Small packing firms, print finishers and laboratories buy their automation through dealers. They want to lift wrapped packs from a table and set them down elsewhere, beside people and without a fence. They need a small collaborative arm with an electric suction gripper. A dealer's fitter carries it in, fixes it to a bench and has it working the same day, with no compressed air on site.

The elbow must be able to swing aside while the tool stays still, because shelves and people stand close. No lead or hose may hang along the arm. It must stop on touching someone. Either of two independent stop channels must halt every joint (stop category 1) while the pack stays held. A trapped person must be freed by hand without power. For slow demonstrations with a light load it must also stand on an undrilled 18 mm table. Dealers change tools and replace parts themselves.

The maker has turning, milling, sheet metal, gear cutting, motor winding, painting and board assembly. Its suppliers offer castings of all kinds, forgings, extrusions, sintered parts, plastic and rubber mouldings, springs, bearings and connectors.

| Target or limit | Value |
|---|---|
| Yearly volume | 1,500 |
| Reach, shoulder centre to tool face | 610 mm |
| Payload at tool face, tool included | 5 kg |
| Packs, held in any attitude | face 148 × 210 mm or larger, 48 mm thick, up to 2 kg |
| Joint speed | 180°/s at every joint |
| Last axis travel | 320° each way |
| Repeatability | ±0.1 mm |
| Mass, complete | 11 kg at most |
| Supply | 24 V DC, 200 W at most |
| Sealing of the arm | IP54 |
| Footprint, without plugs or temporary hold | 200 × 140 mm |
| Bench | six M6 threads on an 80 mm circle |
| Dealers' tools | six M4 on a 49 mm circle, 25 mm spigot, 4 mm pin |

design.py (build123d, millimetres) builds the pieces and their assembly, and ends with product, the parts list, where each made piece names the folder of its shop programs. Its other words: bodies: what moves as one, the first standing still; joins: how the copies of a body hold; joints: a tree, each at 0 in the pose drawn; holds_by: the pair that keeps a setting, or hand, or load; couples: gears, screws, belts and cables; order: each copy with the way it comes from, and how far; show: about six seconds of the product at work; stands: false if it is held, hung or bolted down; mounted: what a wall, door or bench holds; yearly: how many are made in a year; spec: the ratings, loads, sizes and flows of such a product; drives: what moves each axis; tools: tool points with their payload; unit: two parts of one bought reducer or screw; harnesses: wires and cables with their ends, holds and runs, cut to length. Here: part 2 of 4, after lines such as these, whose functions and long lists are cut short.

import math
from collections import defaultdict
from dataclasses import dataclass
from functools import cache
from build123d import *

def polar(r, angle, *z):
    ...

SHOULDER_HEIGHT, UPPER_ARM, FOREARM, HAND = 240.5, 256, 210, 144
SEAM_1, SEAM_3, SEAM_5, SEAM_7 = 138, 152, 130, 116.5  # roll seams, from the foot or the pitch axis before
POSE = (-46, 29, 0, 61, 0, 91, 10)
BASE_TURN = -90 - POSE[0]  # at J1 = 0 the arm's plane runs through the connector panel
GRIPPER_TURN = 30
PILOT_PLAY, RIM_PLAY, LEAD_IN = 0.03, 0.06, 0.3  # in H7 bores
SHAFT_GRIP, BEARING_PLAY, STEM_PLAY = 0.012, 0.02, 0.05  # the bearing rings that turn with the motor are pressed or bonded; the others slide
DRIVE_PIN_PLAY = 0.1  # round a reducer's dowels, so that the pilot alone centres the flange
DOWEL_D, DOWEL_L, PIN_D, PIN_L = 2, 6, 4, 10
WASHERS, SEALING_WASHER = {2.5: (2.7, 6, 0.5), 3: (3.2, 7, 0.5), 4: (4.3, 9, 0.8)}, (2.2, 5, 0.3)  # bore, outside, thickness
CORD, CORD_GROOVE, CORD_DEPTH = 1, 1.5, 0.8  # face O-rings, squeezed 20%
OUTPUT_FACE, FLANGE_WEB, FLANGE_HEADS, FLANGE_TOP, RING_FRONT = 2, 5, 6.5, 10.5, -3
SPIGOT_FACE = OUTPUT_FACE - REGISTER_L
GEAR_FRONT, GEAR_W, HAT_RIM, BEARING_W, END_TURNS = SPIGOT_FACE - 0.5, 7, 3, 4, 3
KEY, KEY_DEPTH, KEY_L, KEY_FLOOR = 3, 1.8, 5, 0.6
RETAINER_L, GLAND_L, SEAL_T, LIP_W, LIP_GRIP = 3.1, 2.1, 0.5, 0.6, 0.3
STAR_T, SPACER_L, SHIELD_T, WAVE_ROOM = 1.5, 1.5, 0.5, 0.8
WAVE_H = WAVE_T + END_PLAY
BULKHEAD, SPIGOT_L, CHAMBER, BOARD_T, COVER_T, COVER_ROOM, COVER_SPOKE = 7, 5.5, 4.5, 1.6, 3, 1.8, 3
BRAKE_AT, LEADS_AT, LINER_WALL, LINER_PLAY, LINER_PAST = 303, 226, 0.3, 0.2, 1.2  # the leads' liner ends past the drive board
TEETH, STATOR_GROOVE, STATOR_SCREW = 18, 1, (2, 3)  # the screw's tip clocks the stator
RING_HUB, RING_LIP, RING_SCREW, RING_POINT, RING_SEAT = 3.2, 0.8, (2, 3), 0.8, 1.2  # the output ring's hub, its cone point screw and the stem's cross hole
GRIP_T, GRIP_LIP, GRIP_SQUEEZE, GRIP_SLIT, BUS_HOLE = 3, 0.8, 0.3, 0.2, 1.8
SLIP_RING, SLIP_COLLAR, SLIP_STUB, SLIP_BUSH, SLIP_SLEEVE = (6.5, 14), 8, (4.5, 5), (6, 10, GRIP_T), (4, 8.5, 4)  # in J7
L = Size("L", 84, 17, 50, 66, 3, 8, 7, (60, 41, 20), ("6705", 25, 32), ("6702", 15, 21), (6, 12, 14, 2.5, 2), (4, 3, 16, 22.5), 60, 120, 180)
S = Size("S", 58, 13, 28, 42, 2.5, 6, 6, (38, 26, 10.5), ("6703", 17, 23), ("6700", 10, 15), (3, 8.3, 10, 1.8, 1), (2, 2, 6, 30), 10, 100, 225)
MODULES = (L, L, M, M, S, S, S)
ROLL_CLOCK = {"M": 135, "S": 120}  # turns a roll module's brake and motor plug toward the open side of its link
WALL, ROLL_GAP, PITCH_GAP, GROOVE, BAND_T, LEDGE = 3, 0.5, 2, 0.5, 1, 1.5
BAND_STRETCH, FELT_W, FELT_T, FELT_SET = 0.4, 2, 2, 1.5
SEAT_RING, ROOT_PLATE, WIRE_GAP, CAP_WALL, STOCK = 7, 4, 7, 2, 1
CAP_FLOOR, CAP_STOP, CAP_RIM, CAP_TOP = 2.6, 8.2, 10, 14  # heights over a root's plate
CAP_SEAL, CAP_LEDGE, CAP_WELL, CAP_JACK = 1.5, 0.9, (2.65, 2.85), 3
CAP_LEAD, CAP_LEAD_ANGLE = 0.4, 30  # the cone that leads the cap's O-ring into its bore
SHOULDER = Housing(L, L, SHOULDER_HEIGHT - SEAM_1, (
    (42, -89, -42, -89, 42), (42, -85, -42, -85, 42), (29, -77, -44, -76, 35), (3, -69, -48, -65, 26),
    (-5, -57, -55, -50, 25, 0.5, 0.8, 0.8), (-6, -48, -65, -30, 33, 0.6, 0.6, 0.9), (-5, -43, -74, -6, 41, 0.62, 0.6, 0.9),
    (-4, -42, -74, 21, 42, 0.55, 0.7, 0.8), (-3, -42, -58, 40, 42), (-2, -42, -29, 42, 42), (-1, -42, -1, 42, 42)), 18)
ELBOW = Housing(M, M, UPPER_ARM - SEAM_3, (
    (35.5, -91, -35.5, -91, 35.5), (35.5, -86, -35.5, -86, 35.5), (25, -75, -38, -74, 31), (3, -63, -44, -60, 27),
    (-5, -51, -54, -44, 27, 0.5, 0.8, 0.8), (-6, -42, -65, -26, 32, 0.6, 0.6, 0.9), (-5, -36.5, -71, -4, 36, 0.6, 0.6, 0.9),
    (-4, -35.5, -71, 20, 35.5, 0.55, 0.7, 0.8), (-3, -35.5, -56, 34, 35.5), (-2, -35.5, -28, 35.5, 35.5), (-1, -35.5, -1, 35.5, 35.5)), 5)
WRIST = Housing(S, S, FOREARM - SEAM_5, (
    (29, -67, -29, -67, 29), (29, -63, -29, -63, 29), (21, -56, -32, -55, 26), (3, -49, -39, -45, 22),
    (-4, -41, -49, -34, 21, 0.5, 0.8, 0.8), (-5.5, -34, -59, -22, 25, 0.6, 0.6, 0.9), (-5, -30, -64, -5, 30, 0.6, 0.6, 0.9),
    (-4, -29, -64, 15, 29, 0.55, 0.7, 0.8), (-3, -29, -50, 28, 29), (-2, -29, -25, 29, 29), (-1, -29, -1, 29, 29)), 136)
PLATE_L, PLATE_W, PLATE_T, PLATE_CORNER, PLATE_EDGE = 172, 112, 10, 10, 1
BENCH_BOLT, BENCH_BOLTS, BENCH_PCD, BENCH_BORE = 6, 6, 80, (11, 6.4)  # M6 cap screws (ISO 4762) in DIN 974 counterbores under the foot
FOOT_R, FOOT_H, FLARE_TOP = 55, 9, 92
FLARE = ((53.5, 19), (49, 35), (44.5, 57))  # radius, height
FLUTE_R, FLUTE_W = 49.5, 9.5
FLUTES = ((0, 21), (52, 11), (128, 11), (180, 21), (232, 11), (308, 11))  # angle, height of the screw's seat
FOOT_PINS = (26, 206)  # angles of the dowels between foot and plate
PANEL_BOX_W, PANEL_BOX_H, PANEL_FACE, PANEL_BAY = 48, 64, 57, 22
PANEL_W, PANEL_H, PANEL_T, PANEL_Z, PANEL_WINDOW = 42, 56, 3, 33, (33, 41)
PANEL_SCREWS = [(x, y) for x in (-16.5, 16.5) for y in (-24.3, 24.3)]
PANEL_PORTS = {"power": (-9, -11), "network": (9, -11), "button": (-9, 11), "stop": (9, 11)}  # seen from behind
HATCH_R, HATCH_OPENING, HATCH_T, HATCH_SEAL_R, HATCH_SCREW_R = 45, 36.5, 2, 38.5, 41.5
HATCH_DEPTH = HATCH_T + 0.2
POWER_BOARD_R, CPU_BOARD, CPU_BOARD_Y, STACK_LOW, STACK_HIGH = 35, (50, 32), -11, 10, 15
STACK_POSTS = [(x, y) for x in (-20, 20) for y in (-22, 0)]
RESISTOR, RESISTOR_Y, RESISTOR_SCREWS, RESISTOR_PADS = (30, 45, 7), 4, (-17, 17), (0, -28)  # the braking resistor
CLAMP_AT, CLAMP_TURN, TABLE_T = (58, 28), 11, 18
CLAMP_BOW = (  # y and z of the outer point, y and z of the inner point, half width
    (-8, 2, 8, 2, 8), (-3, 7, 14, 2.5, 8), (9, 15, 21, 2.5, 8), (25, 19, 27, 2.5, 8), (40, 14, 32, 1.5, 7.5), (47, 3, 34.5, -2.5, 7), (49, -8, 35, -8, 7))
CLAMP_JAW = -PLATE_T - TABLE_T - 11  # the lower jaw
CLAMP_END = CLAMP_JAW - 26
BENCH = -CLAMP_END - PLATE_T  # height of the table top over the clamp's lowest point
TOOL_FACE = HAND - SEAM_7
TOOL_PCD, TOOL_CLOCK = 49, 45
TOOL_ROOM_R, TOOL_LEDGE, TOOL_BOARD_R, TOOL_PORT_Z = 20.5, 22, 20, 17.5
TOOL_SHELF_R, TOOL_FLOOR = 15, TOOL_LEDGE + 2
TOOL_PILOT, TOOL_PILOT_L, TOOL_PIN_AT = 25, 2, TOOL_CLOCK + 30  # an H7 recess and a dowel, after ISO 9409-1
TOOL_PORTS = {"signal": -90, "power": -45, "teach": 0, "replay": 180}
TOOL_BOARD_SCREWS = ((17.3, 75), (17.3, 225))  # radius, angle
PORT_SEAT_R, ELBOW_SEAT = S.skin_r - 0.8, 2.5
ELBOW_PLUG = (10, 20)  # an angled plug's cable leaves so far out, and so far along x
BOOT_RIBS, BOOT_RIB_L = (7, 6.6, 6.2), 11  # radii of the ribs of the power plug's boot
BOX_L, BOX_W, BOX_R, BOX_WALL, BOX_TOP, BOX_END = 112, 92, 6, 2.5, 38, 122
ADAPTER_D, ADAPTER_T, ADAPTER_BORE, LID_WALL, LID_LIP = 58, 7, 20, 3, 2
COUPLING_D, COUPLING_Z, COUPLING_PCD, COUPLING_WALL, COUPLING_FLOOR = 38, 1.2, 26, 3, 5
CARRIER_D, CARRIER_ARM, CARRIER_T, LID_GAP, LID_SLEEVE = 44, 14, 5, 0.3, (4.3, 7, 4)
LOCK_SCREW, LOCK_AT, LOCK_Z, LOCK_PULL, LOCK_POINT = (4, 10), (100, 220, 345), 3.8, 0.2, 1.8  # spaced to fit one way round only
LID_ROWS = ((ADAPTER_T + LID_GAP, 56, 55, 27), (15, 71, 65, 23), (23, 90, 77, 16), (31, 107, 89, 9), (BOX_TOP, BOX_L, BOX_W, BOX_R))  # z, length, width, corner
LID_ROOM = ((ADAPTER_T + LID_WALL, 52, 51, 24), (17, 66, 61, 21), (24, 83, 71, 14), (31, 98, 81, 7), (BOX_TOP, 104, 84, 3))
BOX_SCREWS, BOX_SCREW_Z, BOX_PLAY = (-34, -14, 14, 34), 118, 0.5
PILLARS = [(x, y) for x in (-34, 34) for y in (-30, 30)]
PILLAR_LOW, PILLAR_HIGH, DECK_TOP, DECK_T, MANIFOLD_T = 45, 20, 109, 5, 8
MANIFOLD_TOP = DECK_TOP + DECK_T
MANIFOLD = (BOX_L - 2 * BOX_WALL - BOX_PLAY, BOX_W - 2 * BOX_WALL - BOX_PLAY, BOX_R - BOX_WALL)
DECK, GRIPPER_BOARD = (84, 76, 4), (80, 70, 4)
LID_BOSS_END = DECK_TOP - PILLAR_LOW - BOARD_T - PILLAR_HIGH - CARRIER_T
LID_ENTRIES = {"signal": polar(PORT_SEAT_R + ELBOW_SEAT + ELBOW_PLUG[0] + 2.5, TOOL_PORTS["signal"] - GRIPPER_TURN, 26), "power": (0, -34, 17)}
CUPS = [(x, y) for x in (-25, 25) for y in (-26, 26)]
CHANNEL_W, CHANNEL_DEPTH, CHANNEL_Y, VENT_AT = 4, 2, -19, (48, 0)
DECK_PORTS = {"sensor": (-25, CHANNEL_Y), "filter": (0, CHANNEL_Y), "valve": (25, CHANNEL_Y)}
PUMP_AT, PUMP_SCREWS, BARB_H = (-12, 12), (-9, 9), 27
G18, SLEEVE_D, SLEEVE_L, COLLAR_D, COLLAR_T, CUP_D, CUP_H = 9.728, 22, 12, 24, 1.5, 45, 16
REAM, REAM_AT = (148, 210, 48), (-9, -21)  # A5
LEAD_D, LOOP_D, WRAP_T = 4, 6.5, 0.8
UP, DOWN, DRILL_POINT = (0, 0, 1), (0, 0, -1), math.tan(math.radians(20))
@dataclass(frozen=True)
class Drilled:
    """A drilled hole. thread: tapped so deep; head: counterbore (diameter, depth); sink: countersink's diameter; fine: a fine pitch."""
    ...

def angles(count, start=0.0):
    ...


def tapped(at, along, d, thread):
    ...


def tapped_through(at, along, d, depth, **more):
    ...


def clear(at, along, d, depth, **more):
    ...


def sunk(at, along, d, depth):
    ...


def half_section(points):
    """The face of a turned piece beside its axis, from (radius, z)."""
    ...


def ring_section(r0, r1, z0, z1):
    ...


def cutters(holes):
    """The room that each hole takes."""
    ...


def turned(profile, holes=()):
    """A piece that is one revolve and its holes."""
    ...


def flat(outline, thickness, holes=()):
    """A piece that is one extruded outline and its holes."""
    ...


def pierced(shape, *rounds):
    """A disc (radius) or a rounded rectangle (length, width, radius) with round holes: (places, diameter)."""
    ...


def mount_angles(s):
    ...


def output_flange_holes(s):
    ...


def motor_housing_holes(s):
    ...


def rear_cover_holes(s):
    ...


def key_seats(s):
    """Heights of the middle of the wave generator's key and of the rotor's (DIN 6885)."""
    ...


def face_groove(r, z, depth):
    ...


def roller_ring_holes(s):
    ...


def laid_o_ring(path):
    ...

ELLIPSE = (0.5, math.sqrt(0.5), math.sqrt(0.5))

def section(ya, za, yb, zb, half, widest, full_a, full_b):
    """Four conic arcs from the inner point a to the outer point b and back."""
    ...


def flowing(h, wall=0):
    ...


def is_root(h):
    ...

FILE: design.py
PITCH_AXIS = Rot(90, 0, 0)  # its z runs from the pitch seam into a housing


def about_pitch(points):
    """A half section about the pitch axis, from (radius, depth)."""
    return PITCH_AXIS * half_section(points)


def on_pitch(r, angle, depth):
    x, z = polar(r, angle)
    return x, -depth, z


def pitch_depths(h):
    """From the pitch seam: the seat of the module, and the far side of the ring or plate that carries it."""
    s = h.pitch
    seat = s.shift + FLANGE_TOP if is_root(h) else -s.z_seat - s.shift
    return seat, seat + (ROOT_PLATE if is_root(h) else SEAT_RING)


def throat_r(h):
    return h.pitch.output_r - 6 if is_root(h) else h.pitch.body_r + 0.25


def roll_depth(h):
    return -h.roll.z_seat if is_root(h) else FLANGE_TOP


@cache
def housing_skin(h):
    with BuildPart() as skin:
        add(flowing(h))
        revolve(ring_section(0, h.roll.skin_r, ROLL_GAP / 2 - h.reach, h.rows[0][1]), Axis.Z)
    return skin.part


@cache
def housing_room(h):
    """What the sand core leaves: the hollow, with ledges, seats and stock in the bores."""
    s, (seat, far), start = h.pitch, pitch_depths(h), h.rows[0][1]
    cored, wide, ledge = h.roll.ring_r - LEDGE, h.roll.ring_r - 0.5, roll_depth(h) + 3 - h.reach
    tube = [(cored, ledge), (wide, ledge + 3), (wide, start - 3), (cored, start - 1)] if is_root(h) else []
    with BuildPart() as room:
        add(flowing(h, WALL + 0.3))
        revolve(half_section([(0, -h.reach - 5), (cored, -h.reach - 5), *tube, (cored, start + 1), (0, start + 1)]), Axis.Z)
        revolve(PITCH_AXIS * ring_section(0, s.skin_r - 1, -5, far + STOCK * is_root(h)), Axis.Y, mode=Mode.SUBTRACT)
        mouth = [(0, -4), (s.ring_r - 1, -4), (s.ring_r - 1, seat - 1), (throat_r(h) - 1, seat - 1)]
        if is_root(h):
            roof, rim = far + WIRE_GAP, s.cap_r - 1
            revolve(about_pitch([(0, roof), (s.skin_r - 3, roof), (s.skin_r + 7, roof + 10), (0, roof + 10)]), Axis.Y, mode=Mode.SUBTRACT)
            mouth += [(throat_r(h) - 1, roof - 1), (rim, roof - 1), (rim, roof + 10), (0, roof + 10)]
        else:
            mouth += [(throat_r(h) - 1, far + 1), (0, far + 1)]
        revolve(about_pitch(mouth), Axis.Y)
    return room.part


def roll_cuts(s, seam, way, depth, felt=False):
    """The H7 seat of a module or its flange, the felt's recess and the band's groove; way points from the seam into the housing."""
    mouth, wide = FELT_SET - ROLL_GAP / 2 if felt else ROLL_GAP / 2, s.ring_r + FELT_W
    seat = [(0, 0), (wide, 0), (wide, mouth), (s.ring_r + 0.5, mouth), (s.ring_r, mouth + 0.5), (s.ring_r, depth), (0, depth)]
    groove = [(r, s.row + z * s.band / 2) for r, z in ((s.skin_r - GROOVE, -1), (s.skin_r + 1, -1), (s.skin_r + 1, 1), (s.skin_r - GROOVE, 1))]
    return [half_section([(r, seam + way * z) for r, z in points]) for points in (seat, groove)]


def band_holes(s, z):
    return [sunk(polar(s.skin_r - GROOVE - 0.15, a, z), polar(-1, a, 0), s.screw, 2.4) for a in angles(s.count)]


def housing_holes(h):
    s, (seat, far), inward, outward = h.pitch, pitch_depths(h), (0, -1, 0), (0, 1, 0)
    holes = {"radial": band_holes(h.roll, h.roll.row - h.reach)}
    if is_root(h):
        holes["link"] = [clear(on_pitch(s.output_r, a, far), outward, s.screw, ROOT_PLATE) for a in mount_angles(s)]
        holes["cap"] = [tapped_through(on_pitch(s.cap_leg_r, a, far), outward, 2, ROOT_PLATE) for a in (0, 180)]
        holes["dowel"] = [Drilled(on_pitch(s.mount_r - 1, -s.step / 4 - s.step / 6, seat), inward, DOWEL_D + 0.05, 2.6)]
        holes["pins"] = [Drilled(on_pitch(s.spline_r, a - s.step / 4, seat), inward, s.pin_d + DRIVE_PIN_PLAY, ROOT_PLATE, reamed=True, through=True)
                         for a in angles(s.pins, s.pin_at) if s is L]  # the large joint's dowels go on into its link
    else:
        holes["mount"] = [tapped_through(on_pitch(s.mount_r, -a - h.clock, seat), inward, s.screw, SEAT_RING) for a in mount_angles(s)]
        holes["dowel"] = [Drilled(on_pitch(s.mount_r, -h.clock, seat), inward, DOWEL_D + 0.05, 2.6)]
    return holes


def pitch_bore(h):
    """(radius, depth) of the machined pitch end; a root's skirt runs clear over the reducer's fixed ring."""
    s, (seat, far), face = h.pitch, pitch_depths(h), PITCH_GAP / 2
    skirt = s.ring_r + 0.3 * is_root(h)
    step = [(skirt, s.shift + OUTPUT_FACE), (s.ring_r, s.shift + OUTPUT_FACE + 0.3)] if is_root(h) else []
    return [(0, 0), (skirt + 0.5 + face, 0), (skirt, face + 0.5), *step, (s.ring_r, seat), (throat_r(h), seat), (throat_r(h), far + 0.5), (0, far + 0.5)]


def cap_bore(h):
    """Its floor is the faced back of the root's plate, on which the link screws' washers lie."""
    r, far = h.pitch.cap_r, pitch_depths(h)[1]
    mouth = (r, CAP_RIM), (r + CAP_LEAD, CAP_RIM + CAP_LEAD / math.tan(math.radians(CAP_LEAD_ANGLE))), (r + CAP_LEAD, CAP_TOP + 2)
    return [(x, far + z) for x, z in ((0, 0), (r - CAP_LEDGE, 0), (r - CAP_LEDGE, CAP_STOP), (r, CAP_STOP), *mouth, (0, CAP_TOP + 2))]


@cache
def make_housing(h):
    with BuildPart() as housing:
        add(housing_skin(h))
        add(housing_room(h), mode=Mode.SUBTRACT)
        revolve(roll_cuts(h.roll, -h.reach, 1, roll_depth(h), is_root(h)), Axis.Z, mode=Mode.SUBTRACT)
        revolve(about_pitch(pitch_bore(h)), Axis.Y, mode=Mode.SUBTRACT)
        if is_root(h):
            revolve(about_pitch(cap_bore(h)), Axis.Y, mode=Mode.SUBTRACT)
        add(cutters(sum(housing_holes(h).values(), [])), mode=Mode.SUBTRACT)
    return housing.part


def access_cap_holes(s):
    """The cap's M2 screws pass through; two M3 screws in their place jack it off its O-ring."""
    return [tapped_through(polar(s.cap_leg_r, a, 0), UP, CAP_JACK, CAP_FLOOR) for a in (0, 180)]


@cache
def make_access_cap(s):
    """Closes the back of a link root; its two legs stand on the root's plate"""
    rim, skirt, roof = s.cap_r - 0.15, s.cap_r - 1.2, CAP_TOP - CAP_WALL
    with BuildPart() as cap:
        revolve(half_section([(0, CAP_TOP), (rim - 0.1, CAP_TOP, 0.8), (rim, CAP_RIM), (skirt, CAP_RIM), (skirt, WIRE_GAP),
                              (s.cap_leg_r + 2.9, WIRE_GAP), (s.cap_leg_r + 2.8, roof), (0, roof)]), Axis.Z)
        with Locations(*(h.at for h in access_cap_holes(s))):
            Cone(3.7, 4, roof + 0.5, align=(Align.CENTER, Align.CENTER, Align.MIN))
            Cylinder(CAP_JACK / 2, 3 * CAP_FLOOR, mode=Mode.SUBTRACT)
            with Locations((0, 0, CAP_FLOOR)):
                Cone(*CAP_WELL, CAP_TOP - CAP_FLOOR, align=(Align.CENTER, Align.CENTER, Align.MIN), mode=Mode.SUBTRACT)
    return cap.part


@cache
def make_band(s):
    bore, rim, half = s.skin_r - GROOVE - BAND_STRETCH, s.skin_r - GROOVE + BAND_T, s.band / 2 - 0.1
    return turned([(bore, -half), (rim, -half), (rim, half), (bore, half)])


def felt_outline(s):
    """Greased, it seals a roll joint's seam"""
    return pierced(s.ring_r + FELT_W, ([(0, 0)], 2 * s.ring_r))


@cache
def make_felt_ring(s):
    return flat(felt_outline(s), FELT_T)


def seam_ring_profile(s):
    half = PITCH_GAP / 2 - 0.1
    return [(s.ring_r + 0.1, half), (s.skin_r - 0.2, half), (s.skin_r - 0.2, -half), (s.ring_r + 0.1, -half)]


@cache
def make_seam_ring(s):
    return turned(seam_ring_profile(s))

# ================================================================ base
def plate_outline():
    with BuildSketch() as outline:
        Rectangle(PLATE_L, PLATE_W)
        chamfer(outline.vertices(), PLATE_CORNER)
    return outline.sketch


def plate_holes():
    return {"foot": [tapped_through(polar(FLUTE_R, a, PLATE_T), DOWN, 5, PLATE_T) for a, _ in FLUTES],
            "bench": [clear(polar(BENCH_PCD / 2, a, PLATE_T), DOWN, BENCH_BOLT, PLATE_T, head=BENCH_BORE) for a in angles(BENCH_BOLTS, 90)],
            "pins": [Drilled(polar(FLUTE_R, a, PLATE_T), DOWN, PIN_D, PLATE_T, reamed=True, through=True) for a in FOOT_PINS]}


@cache
def make_mounting_plate():
    with BuildPart() as plate:
        extrude(plate_outline(), PLATE_T)
        chamfer(plate.edges().group_by(Axis.Z)[-1], PLATE_EDGE)
        add(cutters(sum(plate_holes().values(), [])), mode=Mode.SUBTRACT)
    return plate.part


PANEL_PLANE = Plane((0, PANEL_FACE, PANEL_Z), x_dir=(-1, 0, 0), z_dir=(0, 1, 0))


def panel_window(grown=0):
    return pierced((PANEL_WINDOW[0] + 2 * grown, PANEL_WINDOW[1] + 2 * grown, 4 + grown))


def panel_seal_line():
    return panel_window(1.9).wire()


def cord_groove(line):
    return Face(line.offset_2d(CORD_GROOVE / 2), [line.offset_2d(-CORD_GROOVE / 2)])


@cache
def base_skin():
    top = SEAM_1 - ROLL_GAP / 2
    with BuildPart() as skin:
        with BuildSketch(Plane.XZ):
            with BuildLine():
                Polyline((L.skin_r, FLARE_TOP), (L.skin_r, top), (0, top), (0, 0), (FOOT_R, 0), (FOOT_R, FOOT_H))
                Spline((FOOT_R, FOOT_H), *FLARE, (L.skin_r, FLARE_TOP), tangents=((0, 1), (0, 1)))
            make_face()
        revolve(axis=Axis.Z)
        with BuildSketch(PANEL_PLANE):
            RectangleRounded(PANEL_BOX_W, PANEL_BOX_H - 2, 2)
        extrude(amount=-28, taper=-2)
    return skin.part


@cache
def base_room():
    """The core: an even wall, a rib behind each flute, the foot's ring and the bay behind the panel"""
    cored, wide, ledge = L.ring_r - LEDGE, L.ring_r - 0.5, SEAM_1 + L.z_seat - 3
    with BuildPart() as room:
        with BuildSketch(Plane.XZ):
            with BuildLine():
                Polyline((wide, FLARE_TOP), (wide, ledge - 3), (cored, ledge), (cored, SEAM_1 + 5), (0, SEAM_1 + 5), (0, -5), (HATCH_OPENING - STOCK, -5),
                         (HATCH_OPENING - STOCK, FOOT_H), (FOOT_R - 7, FOOT_H), (FOOT_R - 4.3, FOOT_H + 3))
                Spline((FOOT_R - 4.3, FOOT_H + 3), *((r - 4, z) for r, z in FLARE), (wide, FLARE_TOP))
            make_face()
        revolve(axis=Axis.Z)
        with Locations(*(polar(FLUTE_R, a) for a, _ in FLUTES)):
            Cylinder(FLUTE_W / 2 + 3.75, FLARE_TOP, align=(Align.CENTER, Align.CENTER, Align.MIN), mode=Mode.SUBTRACT)
        extrude(PANEL_PLANE.offset(5) * panel_window(-STOCK), -5 - PANEL_BAY)
    return room.part


def base_holes():
    return {"radial": band_holes(L, SEAM_1 - L.row),
            "foot": [clear(polar(FLUTE_R, a, z), DOWN, 5, z) for a, z in FLUTES],
            "pins": [Drilled(polar(FLUTE_R, a, 0), UP, PIN_D + BEARING_PLAY, PIN_L / 2 + 1, reamed=True) for a in FOOT_PINS],
            "hatch": [tapped(polar(HATCH_SCREW_R, a, HATCH_DEPTH), UP, 2.5, 4.8) for a in angles(6, 30)],
            "panel": [tapped(tuple(PANEL_PLANE.from_local_coords((x, y, -PANEL_T))), (0, -1, 0), 2.5, 5.8) for x, y in PANEL_SCREWS]}


@cache
def make_base():
    groove = PANEL_PLANE.offset(-PANEL_T) * cord_groove(panel_seal_line())
    with BuildPart() as base:
        add(base_skin())
        add(base_room(), mode=Mode.SUBTRACT)
        revolve(roll_cuts(L, SEAM_1, -1, -L.z_seat, True), Axis.Z, mode=Mode.SUBTRACT)
        revolve(ring_section(0, HATCH_R + 0.3, 0, HATCH_DEPTH), Axis.Z, mode=Mode.SUBTRACT)
        revolve(ring_section(0, HATCH_OPENING, 0, FOOT_H + 1), Axis.Z, mode=Mode.SUBTRACT)
        extrude(PANEL_PLANE * panel_window(), -PANEL_BAY, mode=Mode.SUBTRACT)
        for angle, seat in FLUTES:
            with BuildSketch(Plane.XY.offset(seat)):
                with PolarLocations(FLUTE_R + 5, 1, angle):
                    SlotCenterToCenter(10, FLUTE_W)
            extrude(amount=FLARE_TOP, mode=Mode.SUBTRACT)
        with BuildSketch(PANEL_PLANE):
            RectangleRounded(PANEL_W + 0.6, PANEL_H + 0.6, 3.3)
        extrude(amount=-PANEL_T, mode=Mode.SUBTRACT)
        extrude(groove, CORD_DEPTH, dir=(0, -1, 0), mode=Mode.SUBTRACT)
        revolve(half_section(face_groove(HATCH_SEAL_R, HATCH_DEPTH, CORD_DEPTH)), Axis.Z, mode=Mode.SUBTRACT)
        add(cutters(sum(base_holes().values(), [])), mode=Mode.SUBTRACT)
    return base.part


def panel_holes():
    return {"screws": [sunk((x, y, PANEL_T), DOWN, 2.5, PANEL_T) for x, y in PANEL_SCREWS],
            "ports": [tapped_through((x, y, PANEL_T), DOWN, 12, PANEL_T) for x, y in PANEL_PORTS.values()]}  # M12x1, IEC 61076-2


@cache
def make_panel():
    return flat(pierced((PANEL_W, PANEL_H, 3)), PANEL_T, sum(panel_holes().values(), []))


@cache
def make_panel_seal():
    return laid_o_ring(panel_seal_line())


def hatch_holes():
    return {"rim": [sunk(polar(HATCH_SCREW_R, a, 0), UP, 2.5, HATCH_T) for a in angles(6, 30)],
            "posts": [sunk((x, y, 0), UP, 2.5, HATCH_T) for x, y in STACK_POSTS],
            "resistor": [sunk((0, RESISTOR_Y + y, 0), UP, 2.5, HATCH_T) for y in RESISTOR_SCREWS]}


@cache
def make_bottom_cover():
    return flat(pierced(HATCH_R), HATCH_T, sum(hatch_holes().values(), []))


def resistor_holes():
    return [tapped_through((0, y, 0), UP, 2.5, RESISTOR[2]) for y in RESISTOR_SCREWS]


@cache
def make_braking_resistor():
    return flat(pierced((*RESISTOR[:2], 1)), RESISTOR[2], resistor_holes())


def power_board_outline():
    return pierced(POWER_BOARD_R, (STACK_POSTS, 2.7))


@cache
def make_power_board():
    return flat(power_board_outline(), BOARD_T)


def processor_board_outline():
    return pierced((*CPU_BOARD, 3), ([(x, y - CPU_BOARD_Y) for x, y in STACK_POSTS], 2.7))


@cache
def make_processor_board():
    return flat(processor_board_outline(), BOARD_T)


SOCKET_TAIL, SOCKET_NUT = {12: 11, 8: 7.5}, 2


@cache
def make_socket_nut(d):
    with BuildPart() as nut:
        with BuildSketch():
            RegularPolygon(d / 2 + 1, 6, major_radius=False)
            Circle(d / 2, mode=Mode.SUBTRACT)
        extrude(amount=SOCKET_NUT)
    return nut.part


@cache
def make_socket(d):
    """A round panel socket. An M12 has its hexagon on z = 0; an M8 is turned until its key points right, and locked there by a nut."""
    with BuildPart() as socket:
        revolve(half_section([(0, -SOCKET_TAIL[d]), (d / 2, -SOCKET_TAIL[d], 0.5), (d / 2, d - 2, 0.3), (d / 2 - 1, d - 2), (d / 2 - 1, 3), (0, 3)]), Axis.Z)
        if d == 12:
            add(make_socket_nut(d))
    return socket.part


@cache
def make_button(d, head, high, hexagon=0):
    with BuildPart() as button:
        revolve(half_section([(0, -SOCKET_TAIL[d]), (d / 2, -SOCKET_TAIL[d], 0.5), (d / 2, 0), (head / 2, 0), (head / 2, high - 1, 0.8),
                              (head / 2 - 2, high - 1), (head / 2 - 2, high, 0.4), (0, high)]), Axis.Z)
        if hexagon:
            with BuildSketch(Plane.XY.offset(1)):
                RegularPolygon(head / 2 + 0.25, 6, major_radius=False)
            extrude(amount=hexagon)
    return button.part


PLUG_BODY, PLUG_L, PLUG_GROOVES = 22, 48, (14.5, 17)


@cache
def make_cable_plug():
    grooves = [point for z in PLUG_GROOVES for point in ((7.2, z), (6.6, z), (6.6, z + 1), (7.2, z + 1))]
    return turned([(6, 0), (7.5, 0, 0.5), (7.5, 11, 0.5), (6.5, 11), (6.5, 13), (7.2, 13), *grooves, (7.2, PLUG_BODY, 0.8), (0, PLUG_BODY), (0, 7), (6, 7)])


@cache
def make_plug_boot():
    return turned([(0, PLUG_BODY), (6.3, PLUG_BODY), (5.8, 34), (4.8, PLUG_L, 0.5), (0, PLUG_L)])


@cache
def make_clamp_frame():
    """A G-clamp; its upper jaw presses at the origin."""
    bow = [section(*row, *ELLIPSE) for row in CLAMP_BOW]
    back = Face(bow[-1])
    with BuildPart() as frame:
        add(Solid.make_loft(bow))
        with BuildLine() as spine:
            FilletPolyline(back.center(), (0, back.center().Y, CLAMP_JAW - 7), (0, 0, CLAMP_JAW - 7), radius=14)
        sweep(back, spine.line)
        revolve(half_section([(0, 0), (9, 0, 1), (9, 3, 0.5), (0, 3)]), Axis.Z)
        revolve(ring_section(0, 9, CLAMP_JAW - 15, CLAMP_JAW + 1), Axis.Z)
        revolve(ring_section(0, 4, CLAMP_JAW - 15, CLAMP_JAW + 1), Axis.Z, mode=Mode.SUBTRACT)
    return frame.part


@cache
def make_clamp_screw():
    top, end = -PLATE_T - TABLE_T, CLAMP_END
    with BuildPart() as spindle:
        revolve(half_section([(0, top), (9, top), (9, top - 3), (4, top - 7), (4, end + 10), (6, end + 10), (6, end, 1), (0, end)]), Axis.Z)
        with Locations((0, 0, end + 5)):
            Cylinder(2.5, 50, rotation=(0, 90, 0))
    return spindle.part


# ================================================================ tool flange
def tool_flange_profile():
    return [(0, TOOL_FACE - TOOL_PILOT_L), (TOOL_PILOT / 2, TOOL_FACE - TOOL_PILOT_L), (TOOL_PILOT / 2, TOOL_FACE, 0.5),
            (S.skin_r, TOOL_FACE, 1), (S.skin_r, ROLL_GAP / 2, LEAD_IN), (S.ring_r, ROLL_GAP / 2, 0.5), (S.ring_r, FLANGE_TOP),
            (TOOL_ROOM_R, FLANGE_TOP), (TOOL_ROOM_R, TOOL_LEDGE), (TOOL_SHELF_R, TOOL_LEDGE), (TOOL_SHELF_R, TOOL_FLOOR), (0, TOOL_FLOOR)]


def tool_port_hole(angle):
    """M8x1 for a socket (IEC 61076-2-104) or a button, spot-faced."""
    wall = S.skin_r - TOOL_ROOM_R + 0.5
    return Drilled(polar(S.skin_r, angle, TOOL_PORT_Z), polar(-1, angle, 0), 8, wall, wall, (13, S.skin_r - PORT_SEAT_R), through=True)


def tool_flange_holes():
    return {"radial": band_holes(S, S.row),
            "tool": [tapped(polar(TOOL_PCD / 2, a, TOOL_FACE), DOWN, 4, 7.1) for a in angles(6, TOOL_CLOCK)],
            "pin": [Drilled(polar(TOOL_PCD / 2, TOOL_PIN_AT, TOOL_FACE), DOWN, PIN_D + BEARING_PLAY, PIN_L / 2 + 1, reamed=True)],
            "board": [tapped(polar(r, a, TOOL_LEDGE), UP, 2, 3.2) for r, a in TOOL_BOARD_SCREWS],
            "ports": [tool_port_hole(a) for a in TOOL_PORTS.values()]}


@cache
def make_tool_flange():
    with BuildPart() as flange:
        revolve(half_section(tool_flange_profile()), Axis.Z)
        revolve(roll_cuts(S, 0, 1, FLANGE_TOP)[1], Axis.Z, mode=Mode.SUBTRACT)
        add(cutters(sum(tool_flange_holes().values(), [])), mode=Mode.SUBTRACT)
    return flange.part


def tool_board_outline():
    return pierced(TOOL_BOARD_R, ([polar(r, -a) for r, a in TOOL_BOARD_SCREWS], 2.2))


@cache
def make_tool_board():
    return flat(tool_board_outline(), BOARD_T)


@cache
def make_angled_plug():
    out, along = ELBOW_PLUG
    with BuildPart() as plug:
        revolve(half_section([(4, 0), (5, 0), (5, 6), (5.5, 6), (5.5, out + 6, 1), (0, out + 6), (0, 3.5), (4, 3.5)]), Axis.Z)
        with Locations(Plane.YZ.shift_origin((0, 0, out))):
            Cone(4.8, 3.8, along, align=(Align.CENTER, Align.CENTER, Align.MIN))
    return plug.part


@cache
def make_tool_boot():
    ribs = [p for k, r in enumerate(BOOT_RIBS) for z in [k * BOOT_RIB_L]
            for p in ((4.3, z), (4.3, z + 1), (r, z + 1, 0.4), (r - 0.3, z + BOOT_RIB_L, 0.4))]
    return turned([(0, 0), *ribs, (0, len(BOOT_RIBS) * BOOT_RIB_L)])


INLINE_PLUG_L, INLINE_BARREL, INLINE_L = 19, 16, 28


@cache
def make_inline_plug():
    bore = LOOP_D / 2 + WRAP_T
    return turned([(bore, 0), (8, 0), (8, -5), (12, -5, 1.5), (12, 3, 1), (10, 3), (10, 12, 2), (7, 14), (5.5, INLINE_PLUG_L), (bore, INLINE_PLUG_L)])


@cache
def make_inline_socket():
    bore = LEAD_D / 2 + WRAP_T
    return turned([(bore, 0), (8, 0), (8, INLINE_L - 4), (bore, INLINE_L - 4)])


@cache
def make_inline_nut():
    bore = LEAD_D / 2 + WRAP_T
    return turned([(bore, INLINE_L - 4), (8, INLINE_L - 4), (8, INLINE_BARREL), (9.5, INLINE_BARREL), (9.5, INLINE_L, 1), (bore, INLINE_L)])


# ================================================================ gripper
def lid_loft(rows):
    with BuildPart() as shape:
        for z, length, width, radius in rows:
            with BuildSketch(Plane.XY.offset(z)):
                RectangleRounded(length, width, radius)
        loft()
    return shape.part


def adapter_profile():
    bore, spigot, end = ADAPTER_BORE / 2, (TOOL_PILOT - PILOT_PLAY) / 2, 0.2 - TOOL_PILOT_L
    return [(bore, COUPLING_Z), (COUPLING_D / 2, COUPLING_Z), (COUPLING_D / 2, ADAPTER_T, 0.5), (ADAPTER_D / 2, ADAPTER_T, LEAD_IN),
            (ADAPTER_D / 2, 0, 0.5), (spigot, 0), (spigot, end, LEAD_IN), (bore, end)]


def adapter_holes():
    return {"flange": [clear(polar(TOOL_PCD / 2, a, ADAPTER_T), DOWN, 4, ADAPTER_T, head=(7.5, 4.2)) for a in angles(6, TOOL_CLOCK - GRIPPER_TURN)],
            "pin": [Drilled(polar(TOOL_PCD / 2, TOOL_PIN_AT - GRIPPER_TURN, ADAPTER_T), DOWN, PIN_D, ADAPTER_T, reamed=True, through=True)],
            "lock": [tapped_through(polar(ADAPTER_D / 2, a, LOCK_Z), polar(-1, a, 0), LOCK_SCREW[0], (ADAPTER_D - COUPLING_D) / 2) for a in LOCK_AT]}


@cache
def make_adapter():
    """Stays on the arm at a tool change."""
    return turned(adapter_profile(), sum(adapter_holes().values(), []))


def coupling_profile():
    rim, bore, floor = (COUPLING_D - PILOT_PLAY) / 2, COUPLING_D / 2 - COUPLING_WALL, LID_BOSS_END - COUPLING_FLOOR
    return [(ADAPTER_BORE / 2, LID_BOSS_END, 0.5), (rim, LID_BOSS_END, LEAD_IN), (rim, COUPLING_Z, 0.5), (bore, COUPLING_Z), (bore, floor), (ADAPTER_BORE / 2, floor)]


def coupling_holes():
    return {"carrier": [tapped_through(polar(COUPLING_PCD / 2, a, LID_BOSS_END), DOWN, 3, COUPLING_FLOOR) for a in angles(6)],
            "seats": [Drilled(polar(COUPLING_D / 2, a, LOCK_Z + LOCK_PULL), polar(-1, a, 0), 2, COUPLING_WALL, sink=LOCK_SCREW[0], through=True) for a in LOCK_AT]}


@cache
def make_coupling():
    """A cup that reaches through the gripper's lid. Three cone points, set off from their seats, draw it down into the adapter."""
    return turned(coupling_profile(), sum(coupling_holes().values(), []))


def carrier_outline():
    """A cross that takes the load from the pillars to the coupling, so that the lid carries nothing"""
    with BuildSketch() as cross:
        Circle(CARRIER_D / 2)
        for pillar in PILLARS[:2]:
            SlotCenterPoint((0, 0), pillar, CARRIER_ARM)
        fillet(cross.vertices().sort_by_distance((0, 0, 0))[:2 * len(PILLARS)], 4)
    return cross.sketch


def carrier_holes():
    return {"coupling": [clear((*h.at[:2], CARRIER_T), DOWN, 3, CARRIER_T) for h in coupling_holes()["carrier"]],
            "pillars": [clear((x, y, CARRIER_T), DOWN, 4, CARRIER_T) for x, y in PILLARS]}


@cache
def make_carrier():
    return flat(carrier_outline(), CARRIER_T, sum(carrier_holes().values(), []))


def taper(spot, z0, r0, z1, r1):
    return Pos(*spot[:2]) * Solid.revolve(half_section([(0, z0), (r0, z0), (r1, z1), (0, z1)]), 360, Axis.Z)


LID_SEAT, GROMMET_R = LID_BOSS_END - LID_SLEEVE[2], 3.5


def lid_wells():
    """What the outside of the lid sinks in: the wells of the pillar screws and the seats of the grommets."""
    return ([taper(p, ADAPTER_T, 5.1, LID_SEAT, 4.7) for p in PILLARS] + [taper(e, ADAPTER_T, 5.2, e[2] + 8, 4.8) for e in LID_ENTRIES.values()])


@cache
def lid_outside():
    with BuildPart() as outside:
        add(lid_loft(LID_ROWS))
        add(lid_wells(), mode=Mode.SUBTRACT)
    return outside.part


@cache
def lid_room():
    with BuildPart() as room:
        add(lid_loft(LID_ROOM))
        add([taper(p, ADAPTER_T, 6.9, LID_BOSS_END, 6.4) for p in PILLARS], mode=Mode.SUBTRACT)
        add([taper(e, ADAPTER_T, 7, e[2] + 8 + LID_WALL, 6.6) for e in LID_ENTRIES.values()], mode=Mode.SUBTRACT)
        web = (Vector(PILLARS[0]) + Vector(LID_ENTRIES["signal"])) / 2
        add(taper(tuple(web), ADAPTER_T, 2, LID_BOSS_END - 1, 1.7), mode=Mode.SUBTRACT)
    return room.part


def lid_lip():
    with BuildSketch(Plane.XY.offset(BOX_TOP)) as lip:
        RectangleRounded(*MANIFOLD)
        RectangleRounded(*LID_ROOM[-1][1:], mode=Mode.SUBTRACT)
    return lip.sketch


def lid_holes():
    r, eye = LID_SLEEVE[1] / 2 + 0.05, COUPLING_D / 2 + 0.5
    return ([taper((0, 0), ADAPTER_T + LID_GAP, eye, ADAPTER_T + LID_WALL, eye + 0.1)]
            + [taper(p, LID_SEAT, r, LID_BOSS_END, r + 0.1) for p in PILLARS]
            + [taper(e, e[2] + 8, GROMMET_R, e[2] + 8 + LID_WALL, GROMMET_R) for e in LID_ENTRIES.values()])


@cache
def make_gripper_lid():
    with BuildPart() as lid:
        add(lid_outside())
        add(lid_room(), mode=Mode.SUBTRACT)
        extrude(lid_lip(), LID_LIP, dir=UP)
        add(lid_holes(), mode=Mode.SUBTRACT)
    return lid.part


def box_screws(y):
    return [((x, side * y, BOX_SCREW_Z), (0, -side, 0)) for side in (-1, 1) for x in BOX_SCREWS]


def box_holes():
    return [sunk(at, along, 2.5, BOX_WALL) for at, along in box_screws(BOX_W / 2)]


@cache
def make_gripper_box():
    with BuildPart() as box:
        with BuildSketch(Plane.XY.offset(BOX_TOP + BOX_PLAY)):
            RectangleRounded(BOX_L, BOX_W, BOX_R)
            RectangleRounded(BOX_L - 2 * BOX_WALL, BOX_W - 2 * BOX_WALL, BOX_R - BOX_WALL, mode=Mode.SUBTRACT)
        extrude(amount=BOX_END - BOX_TOP - BOX_PLAY)
        add(cutters(box_holes()), mode=Mode.SUBTRACT)
    return box.part


def channels():
    """The H of grooves that joins the four cups, each from end to end"""
    return [(CUPS[0], CUPS[1]), (CUPS[2], CUPS[3]), ((CUPS[0][0], CHANNEL_Y), (CUPS[2][0], CHANNEL_Y))]


def deck_seal_line():
    """Round the cups and their channels; the holes of pillars and pump stay outside it"""
    (x, y), off = CUPS[-1], 6.25
    half = [(x + off, -y - off), (x + off, y + off), (x - off, y + off), (x - off, CHANNEL_Y + off)]
    with BuildSketch() as field:
        Polygon(*half, *((-u, v) for u, v in half[::-1]), align=None)
        fillet(field.vertices(), 6)
    return field.sketch.wire()


def manifold_holes():
    return {"cups": [tapped_through((x, y, MANIFOLD_TOP), UP, G18, MANIFOLD_T) for x, y in CUPS],  # G1/8, ISO 228
            "pillars": [tapped_through((x, y, MANIFOLD_TOP), UP, 4, MANIFOLD_T) for x, y in PILLARS],
            "vent": [Drilled((*VENT_AT, MANIFOLD_TOP), UP, 4, MANIFOLD_T, through=True)],
            "sides": [tapped(at, along, 2.5, 6.3) for at, along in box_screws(MANIFOLD[1] / 2)]}


@cache
def make_manifold():
    groove = Pos(0, 0, MANIFOLD_TOP) * cord_groove(deck_seal_line())
    with BuildPart() as manifold:
        with BuildSketch(Plane.XY.offset(MANIFOLD_TOP)):
            RectangleRounded(*MANIFOLD)
        extrude(amount=MANIFOLD_T)
        with BuildSketch(Plane.XY.offset(MANIFOLD_TOP)):
            for a, b in channels():
                SlotCenterPoint((Vector(a) + Vector(b)) / 2, b, CHANNEL_W)
        extrude(amount=CHANNEL_DEPTH, mode=Mode.SUBTRACT)
        extrude(groove, CORD_DEPTH, dir=UP, mode=Mode.SUBTRACT)
        add(cutters(sum(manifold_holes().values(), [])), mode=Mode.SUBTRACT)
    return manifold.part


def deck_holes():
    return {"pillars": [clear((x, y, DECK_T), DOWN, 4, DECK_T) for x, y in PILLARS],
            "ports": [tapped_through((x, y, DECK_T), DOWN, 5, DECK_T) for x, y in DECK_PORTS.values()],
            "pump": [sunk((PUMP_AT[0], PUMP_AT[1] + y, DECK_T), DOWN, 3, DECK_T) for y in PUMP_SCREWS]}


@cache
def make_pump_deck():
    return flat(pierced(DECK), DECK_T, sum(deck_holes().values(), []))


@cache
def make_deck_seal():
    return laid_o_ring(deck_seal_line())


def gripper_board_outline():
    return pierced(GRIPPER_BOARD, (PILLARS, 4.3))


@cache
def make_gripper_board():
    return flat(gripper_board_outline(), BOARD_T)


STEM_SEAT = -COLLAR_T - SLEEVE_L
STEM_END, STEM_KEY, BARB_R, BARB_END, NECK_R, NECK_L = STEM_SEAT - 6, 5, 7, 7, 5.5, 4


def cup_stem_profile():
    return [(STEM_KEY / 2, BARB_END), (BARB_R, BARB_END, 1), (BARB_R, NECK_L), (NECK_R, NECK_L), (NECK_R, 0), (COLLAR_D / 2, 0, LEAD_IN),
            (COLLAR_D / 2, -COLLAR_T, LEAD_IN), (G18 / 2, -COLLAR_T), (G18 / 2, STEM_END, 0.7), (STEM_KEY / 2, STEM_END)]


@cache
def make_cup_stem():
    with BuildPart() as stem:
        revolve(half_section(cup_stem_profile()), Axis.Z)
        with BuildSketch(Plane.XY.offset(BARB_END)):
            RegularPolygon(STEM_KEY / 2, 6, major_radius=False)
        extrude(amount=STEM_END - BARB_END, mode=Mode.SUBTRACT)
    return stem.part


def cup_sleeve_profile():
    return [(5, SLEEVE_L, LEAD_IN), (SLEEVE_D / 2, SLEEVE_L, 0.5), (SLEEVE_D / 2, 0, 0.5), (5, 0, LEAD_IN)]


@cache
def make_cup_sleeve():
    return turned(cup_sleeve_profile())


CUP_BORE = NECK_R - 0.4
CUP_OUTSIDE = [(CUP_BORE, 0), (11, 0), (11.5, 4), (15, 6), (20.5, 8.5), (CUP_D / 2 - 0.3, 11), (CUP_D / 2, CUP_H)]
CUP_INSIDE = [(CUP_D / 2 - 1, CUP_H), (19.5, 12), (13, 9), (7.1, 8.5), (7.1, NECK_L + 0.5), (CUP_BORE, NECK_L + 0.5)]


@cache
def make_suction_cup():
    return turned(CUP_OUTSIDE + CUP_INSIDE)


def pump_holes():
    return [tapped((0, y, 0), UP, 3, 6) for y in PUMP_SCREWS]


@cache
def make_pump():
    with BuildPart() as pump:
        with BuildSketch():
            RectangleRounded(30, 30, 4)
        extrude(amount=39)
        with BuildSketch(Plane.YZ.shift_origin((0, 0, 15))):
            Circle(13.5)
        extrude(amount=58)
        with Locations(Plane((-8, 0, BARB_H), z_dir=(-1, 0, 0)), Plane((0, 8, BARB_H), z_dir=(0, 1, 0))):
            Cylinder(1.6, 14, align=(Align.CENTER, Align.CENTER, Align.MIN))
            Cylinder(1, 14, align=(Align.CENTER, Align.CENTER, Align.MIN), mode=Mode.SUBTRACT)
        add(cutters(pump_holes()), mode=Mode.SUBTRACT)
    return pump.part


def ported(r, high, passage):
    """A unit on an M5 nose, with its air passage."""
    return [(1.25, -4.5), (2.5, -4.5, LEAD_IN), (2.5, 0), (r, 0, 0.5), (r, high, 0.5), (0, high), (0, passage), (1.25, passage)]


@cache
def make_filter():
    with BuildPart() as bowl:
        revolve(half_section(ported(8, BARB_H + 5, BARB_H + 1.5)), Axis.Z)
        with Locations(Plane((0, 0, BARB_H), z_dir=(-1, 0, 0))):
            with Locations((0, 0, 5)):
                Cylinder(1.6, 10, align=(Align.CENTER, Align.CENTER, Align.MIN))
            Cylinder(1, 15, align=(Align.CENTER, Align.CENTER, Align.MIN), mode=Mode.SUBTRACT)
    return bowl.part


VALVE_H, SENSOR_H = 30, 16


@cache
def make_valve():
    return turned(ported(8, VALVE_H, 6))


@cache
def make_vacuum_sensor():
    return turned(ported(6, SENSOR_H, 3))


@cache
def make_grommet():
    bore = LEAD_D / 2
    return turned([(bore, -6), (3.2, -6), (4.5, -2), (4.5, 0), (GROMMET_R, 0), (GROMMET_R, LID_WALL), (GROMMET_R + 0.5, LID_WALL), (3, LID_WALL + 2), (bore, LID_WALL + 2)])

@cache
def make_ream():
    with BuildPart() as ream:
        Box(*REAM, align=(Align.CENTER, Align.CENTER, Align.MIN))
        fillet(ream.edges(), 1.5)
    return ream.part


# ================================================================ where everything stands
FLIP, ACROSS = Rot(180, 0, 0), Rot(-90, 0, 0)
PLATE_AT = Pos(0, 0, BENCH) * Rot(0, 0, BASE_TURN)
BASE_AT = PLATE_AT * Pos(0, 0, PLATE_T)
SHOULDER_AT = Pos(0, 0, BENCH + PLATE_T + SHOULDER_HEIGHT)
UPPER_AT = SHOULDER_AT * Rot(0, POSE[1], 0)
ELBOW_AT = UPPER_AT * Pos(0, 0, UPPER_ARM) * Rot(0, 0, POSE[2])
FORE_AT = ELBOW_AT * Rot(0, POSE[3], 0)
WRIST_AT = FORE_AT * Pos(0, 0, FOREARM) * Rot(0, 0, POSE[4])
HAND_AT = WRIST_AT * Rot(0, POSE[5], 0)
TOOL_AT = HAND_AT * Pos(0, 0, SEAM_7) * Rot(0, 0, POSE[6])
GRIPPER_AT = TOOL_AT * Pos(0, 0, TOOL_FACE) * Rot(0, 0, GRIPPER_TURN)
PANEL_AT = BASE_AT * PANEL_PLANE.location
LINKS = ("base", "shoulder", "upper arm", "elbow", "forearm", "wrist", "hand", "tool")


def pitch_frames(bulb, at, next_at):
    shift = ACROSS * Pos(0, 0, bulb.pitch.shift)
    return at * shift * Rot(0, 0, bulb.clock), next_at * shift * Rot(0, 0, -bulb.pitch.step / 4)


FRAMES = (  # of each module's fixed side and of its output
    (BASE_AT * Pos(0, 0, SEAM_1) * Rot(0, 0, 90), SHOULDER_AT * Pos(0, 0, -SHOULDER.reach)), pitch_frames(SHOULDER, SHOULDER_AT, UPPER_AT),
    (UPPER_AT * Pos(0, 0, SEAM_3) * Rot(0, 0, ROLL_CLOCK["M"]), ELBOW_AT * Pos(0, 0, -ELBOW.reach)), pitch_frames(ELBOW, ELBOW_AT, FORE_AT),
    (FORE_AT * Pos(0, 0, SEAM_5) * Rot(0, 0, ROLL_CLOCK["S"]), WRIST_AT * Pos(0, 0, -WRIST.reach)), pitch_frames(WRIST, WRIST_AT, HAND_AT),
    (HAND_AT * Pos(0, 0, SEAM_7) * Rot(0, 0, ROLL_CLOCK["S"]), TOOL_AT))
PLUG_SEAT, PLUG_TURN = 3, {"signal": 0, "power": -57}
INLINE_AT = GRIPPER_AT * Plane((-1, -62, 61), z_dir=(0.58, 0, 0.81)).location


def spot(frame, *p):
    return [round(v, 3) for v in (frame * Pos(*p)).position]


def way(frame, *v):
    return [round(c, 6) for c in (frame * Pos(*v)).position - frame.position]


def tool_port(name):
    angle = TOOL_PORTS[name]
    return TOOL_AT * Plane(polar(PORT_SEAT_R, angle, TOOL_PORT_Z), x_dir=UP, z_dir=polar(1, angle, 0)).location


def angled_plug_at(name):
    return tool_port(name) * Pos(0, 0, ELBOW_SEAT) * Rot(0, 0, PLUG_TURN[name])


BOOT_AT = angled_plug_at("power") * Plane.YZ.shift_origin((0, 0, ELBOW_PLUG[0])).offset(ELBOW_PLUG[1]).location


def on_deck(x, y):
    return GRIPPER_AT * Pos(x, y, DECK_TOP) * FLIP


places, bodies, joins, parts = defaultdict(list), defaultdict(list), [], defaultdict(dict)


def put(name, at, body):
    places[name].append(at)
    bodies[body].append(copy := f"{name}-{len(places[name])}")
    return copy


def step(frame, come_from, travel, *copies):
    return {"put": list(copies), "from": way(frame, *come_from), "travel": travel}


def group(name, first, *steps, with_first=()):
    return {"group": name, "steps": [{"put": [first, *with_first]}, *steps]}


def screws(kind, d, length, frame, holes, body, under=0):
    """A screw in each hole; those that go in the same way share a step."""
    rows = defaultdict(list)
    for h in holes:
        out = -Vector(h.along)
        seat = Plane(Vector(h.at) + out * (-h.head[1] if h.head else under), z_dir=out)
        rows[tuple(out)].append(put(f"{kind} screw M{d}x{length}", frame * seat.location, body))
    return [step(frame, out, length + 18, *copies) for out, copies in rows.items()]


def screws_on_washers(d, length, frame, holes, body):
    out = -Vector(holes[0].along)
    washers = [put("Washer" if d == 4 else f"Washer M{d}", frame * Plane(h.at, z_dir=out).location, body) for h in holes]
    return [step(frame, out, 20, *washers), *screws("Cap", d, length, frame, holes, body, WASHERS[d][2])]


def build_module(k):
    """Joint module k (0 to 6), built on the bench."""
    s, (fixed, output), p = MODULES[k], FRAMES[k], parts[k]
    still, moved, spun, housing = LINKS[k], LINKS[k + 1], f"J{k + 1} rotor", motor_housing_holes(s)
    for frame, body, heights in (
        (fixed, still, {"Motor housing": 0, "Seal O-ring": s.z_land + SEAL_T + GLAND_L / 2, "Shaft seal": s.z_land,
                        "Stator": 0, "Shield": s.z_bulk, "Rear housing": 0, "Flexspline": 0, "Roller ring": 0, "Drive board": s.z_cover, "Rear cover": 0}),
        (fixed, spun, {"Motor shaft": 0, "Rotor": 0, "Clutch spring": s.z_star, "Rotor spacer": s.z_bulk, "Wave generator": 0, "Motor encoder": 0}),
        (fixed, f"J{k + 1} clutch", {"Star wheel": s.z_star - STAR_T}),
        (output, moved, {"Circular spline": 0, "Output flange": 0, "Output encoder": 0}),
        (fixed * FLIP, still, {"Seal retainer": -s.z_nose}),
    ):
        p.update({name: put(f"{name} {s.name}", frame * Pos(0, 0, z), body) for name, z in heights.items()})

    def bearing(number, z, *ring_bodies):
        return [put(f"Bearing {number} {ring}", fixed * Pos(0, 0, z), body) for ring, body in zip(("inner", "outer"), ring_bodies)]

    front = bearing(s.shaft_bearing, s.z_seat, spun, still)  # locates the shaft; retaining compound holds it in the housing
    rear = bearing(s.shaft_bearing, s.z_bulk - BEARING_W, spun, still)  # floats on the wave washer, and takes the rearward thrust once that lies flat
    shim = put(f"Bearing shim {s.name}", fixed * Pos(0, 0, s.z_bulk - BEARING_W - WAVE_ROOM), still)
    spring = put(f"Wave washer {s.name}", fixed * Pos(0, 0, s.z_bulk - BEARING_W - WAVE_H), still)
    stem_front, stem_rear = (bearing(s.stem_bearing, z, moved, spun) for z in (s.z_shaft, s.z_tail))  # both float on the stem
    cam_key, rotor_key = (put("Key 3x3x5", fixed * Pos(s.shaft_r - KEY_DEPTH, 0, z), spun) for z in key_seats(s))
    for name, body in (("Brake solenoid", still), ("Brake pin", f"J{k + 1} brake")):
        p[name] = put(name, fixed * Pos(polar(s.brake_r, BRAKE_AT, s.z_floor)), body)
    housing_seal = put(f"Face O-ring {s.name}", fixed * Pos(0, 0, s.z_hat + CORD_DEPTH / 2), still)
    output_seal = put(f"Flange O-ring {s.name}", output * Pos(0, 0, SPIGOT_FACE - CORD_DEPTH / 2), moved)
    p["Lead liner"] = put(f"Lead liner {s.name}", fixed * Pos(polar(s.leads_r, LEADS_AT, s.z_liner)), still)
    pins = [put("Dowel" if s.pin_d == DOWEL_D else "Drive dowel", output * Pos(polar(s.spline_r, a, OUTPUT_FACE - 1.5 * s.pin_d)), moved) for a in angles(s.pins, s.pin_at)]
    ring_screw_r, key_way = s.stem_journal_r + RING_SCREW[1] - RING_POINT + (RING_SCREW[0] - RING_SEAT) / 2, polar(1, s.ring_screw_at, 0)
    ring_screw = put("Encoder screw", output * Plane(polar(ring_screw_r, s.ring_screw_at, s.z_stem + RING_HUB / 2), z_dir=key_way).location, moved)
    joins.extend([[p["Seal retainer"], p["Motor housing"], "press"], [p["Lead liner"], p["Stator"], "glue"], [stem_front[1], p["Wave generator"], "press"],
                  *([copy, p["Motor shaft"], "press"] for copy in (front[0], rear[0], p["Wave generator"], p["Rotor spacer"])),
                  *([copy, p["Motor housing"], "glue"] for copy in (front[1], p["Stator"])), *([pin, p["Circular spline"], "press"] for pin in pins),
                  *([copy, p["Motor shaft"], "glue"] for copy in (stem_rear[1], p["Motor encoder"]))])
    return group(
        f"J{k + 1} module", p["Motor housing"],
        *(step(fixed, UP, 10, p[name]) for name in ("Shaft seal", "Seal O-ring", "Seal retainer")),
        group(f"J{k + 1} stator", p["Stator"], step(fixed, DOWN, 10, p["Lead liner"])), step(fixed, DOWN, 45, f"@J{k + 1} stator"),
        *screws("Set", *STATOR_SCREW, fixed, housing["stator"], still, STATOR_SCREW[1] - STATOR_GROOVE - housing["stator"][0].depth),
        group(f"J{k + 1} shaft", p["Motor shaft"], step(fixed, (1, 0, 0), 8, rotor_key),
              *(step(fixed, DOWN, 40, p[name]) for name in ("Rotor", "Clutch spring", "Star wheel", "Rotor spacer")),
              step(fixed, DOWN, 15, *rear), step(fixed, DOWN, 15, *stem_rear), step(fixed, UP, 30, *front)),
        step(fixed, DOWN, 60, f"@J{k + 1} shaft"), step(fixed, DOWN, 15, p["Shield"]),
        group(f"J{k + 1} rear", p["Rear housing"], step(fixed, UP, 10, shim), step(fixed, UP, 10, spring)),
        step(fixed, DOWN, 20, f"@J{k + 1} rear"), *screws("Sunk", 2, 6, fixed, housing["radial"], still),
        step(fixed, (1, 0, 0), 8, cam_key), step(fixed, UP, 20, housing_seal),
        # The dowels are pressed while the reducer is open, with the circular spline's back on a ring anvil and the roller ring free.
        group(f"J{k + 1} reducer", p["Circular spline"], step(fixed, UP, 10, *pins),
              step(fixed, DOWN, 25, p["Flexspline"], p["Wave generator"]), with_first=[p["Roller ring"]]),
        # The press backs the shaft at its tail while wave generator and stem bearing go on.
        step(fixed, UP, 25, f"@J{k + 1} reducer"),
        # To give the driver room, the output is turned until its dowels stand midway between these screws.
        *screws("Cap", s.screw, s.shift + 3, fixed, roller_ring_holes(s)["tie"], still),
        step(fixed, UP, 12, *stem_front), step(fixed, UP, 8, output_seal), step(fixed, UP, 85, p["Output flange"]),
        *screws("Cap", s.screw, 10, output, output_flange_holes(s)["output"], moved),
        *(step(fixed, DOWN, 20, p[name]) for name in ("Motor encoder", "Drive board", "Output encoder")), step(output, key_way, 25, ring_screw),
        step(fixed, DOWN, 20, p["Brake solenoid"], p["Brake pin"]),
        step(fixed, DOWN, 25, p["Rear cover"]), *screws("Cap", 2, 8, fixed, rear_cover_holes(s), still), *close_stem(k))


def grip_frames(k):
    """Of the fixed and the turning grip's undersides; their holes are in line at the middle of the joint's range."""
    s, fixed = MODULES[k], FRAMES[k][0]
    return fixed * Pos(0, 0, s.z_dome + GRIP_LIP), fixed * Rot(0, 0, POSE[k]) * Pos(0, 0, s.z_grip)


SLIP_RING_AT = FRAMES[6][0] * Pos(0, 0, S.z_dome)


def close_stem(k):
    """The wires twist between two grips. J7 turns too far for that, and has a slip ring: a bush holds its case, a sleeve in the stem turns its rotor."""
    s, p, (still, moved), (rear, front) = MODULES[k], parts[k], LINKS[k:k + 2], grip_frames(k)
    if k < 6:
        p["Rear grip"] = put(f"Wire grip {s.name}", rear, still)
        steps = [step(front, UP, 85, put(f"Stem liner {s.name}", FRAMES[k][1] * Pos(0, 0, s.z_stem), moved)), step(rear, DOWN, 10, p["Rear grip"])]
    else:
        bush, sleeve = put("Slip ring bush", rear, still), put("Slip ring sleeve", SLIP_RING_AT * Pos(0, 0, SLIP_RING[1] + 0.5), moved)
        case, rotor = put("Slip ring case", SLIP_RING_AT, still), put("Slip ring rotor", SLIP_RING_AT, moved)
        joins.extend([*pair, "press"] for pair in ((case, bush), (rotor, sleeve), (sleeve, p["Output flange"])))
        steps = [group("slip ring", bush, step(rear, DOWN, 22, case, rotor), step(rear, UP, 10, sleeve)), step(rear, DOWN, 25, "@slip ring")]
    p["Lined"], p["Front grip"] = steps[-1 if k == 6 else 0]["put"][0], put(f"Wire grip {s.name}", front, moved)
    return [*steps, step(front, UP, 15, p["Front grip"])]


def banded(s, frame, z, length, body):
    """A row of radial screws, and the band that is stretched over them: "opened" stands for stretched"""
    return [*screws("Sunk", s.screw, length, frame, band_holes(s, z), body),
            {"put": [put(f"Band {s.name}", frame * Pos(0, 0, z), body)], "in_place": "opened"}]


def build_roll_joint(k, next_link):
    s, (fixed, output) = MODULES[k], FRAMES[k]
    return [build_module(k), step(fixed, UP, 90, f"@J{k + 1} module"), *banded(s, fixed, -s.row, 6, LINKS[k]),
            step(fixed, UP, 20, put(f"Felt ring {s.name}", fixed * Pos(0, 0, (ROLL_GAP - FELT_SET - FELT_T) / 2), LINKS[k])),
            step(output, UP, 30, next_link), *banded(s, output, s.row, 8, LINKS[k + 1])]


def build_pitch_joint(k, name, root, at):
    s, (fixed, output), (still, moved), holes = MODULES[k], FRAMES[k], LINKS[k:k + 2], housing_holes(root)
    module, root_at = build_module(k), at * FLIP
    cap_at = root_at * PITCH_AXIS * Pos(0, 0, pitch_depths(root)[1])
    seat_pin = put("Dowel", fixed * Pos(s.mount_r, 0, s.z_seat - 2), still)
    link_pin = put("Dowel", output * Pos(output_flange_holes(s)["dowel"][0].at) * Pos(0, 0, 2 - DOWEL_L), moved)
    joins.extend([[seat_pin, parts[k]["Motor housing"], "press"], [link_pin, parts[k]["Output flange"], "press"]])
    module["steps"] += [step(fixed, DOWN, 10, seat_pin), step(fixed, UP, 10, link_pin)]
    return [module, step(fixed, UP, 80, f"@J{k + 1} module"), *screws("Cap", s.screw, s.mount_l, fixed, roller_ring_holes(s)["mount"], still),
            step(fixed, UP, 40, put(f"Seam ring {s.name}", fixed * Pos(0, 0, -s.shift), still)),
            step(output, UP, 45, put(name, root_at, moved)), *screws_on_washers(s.screw, 10, root_at, holes["link"], moved),
            group(f"J{k + 1} cap", put(f"Access cap {s.name}", cap_at, moved),
                  step(cap_at, DOWN, 15, put(f"Cap O-ring {s.name}", cap_at * Pos(0, 0, CAP_RIM - CAP_SEAL / 2), moved))),
            step(cap_at, UP, 25, f"@J{k + 1} cap"),
            step(cap_at, UP, 20, *(put("Sealing washer", cap_at * Pos(polar(s.cap_leg_r, a, CAP_FLOOR)), moved) for a in (0, 180))),
            *screws("Cap", 2, 6, cap_at, [clear(polar(s.cap_leg_r, a, CAP_FLOOR + SEALING_WASHER[2]), DOWN, 2, CAP_FLOOR) for a in (0, 180)], moved)]
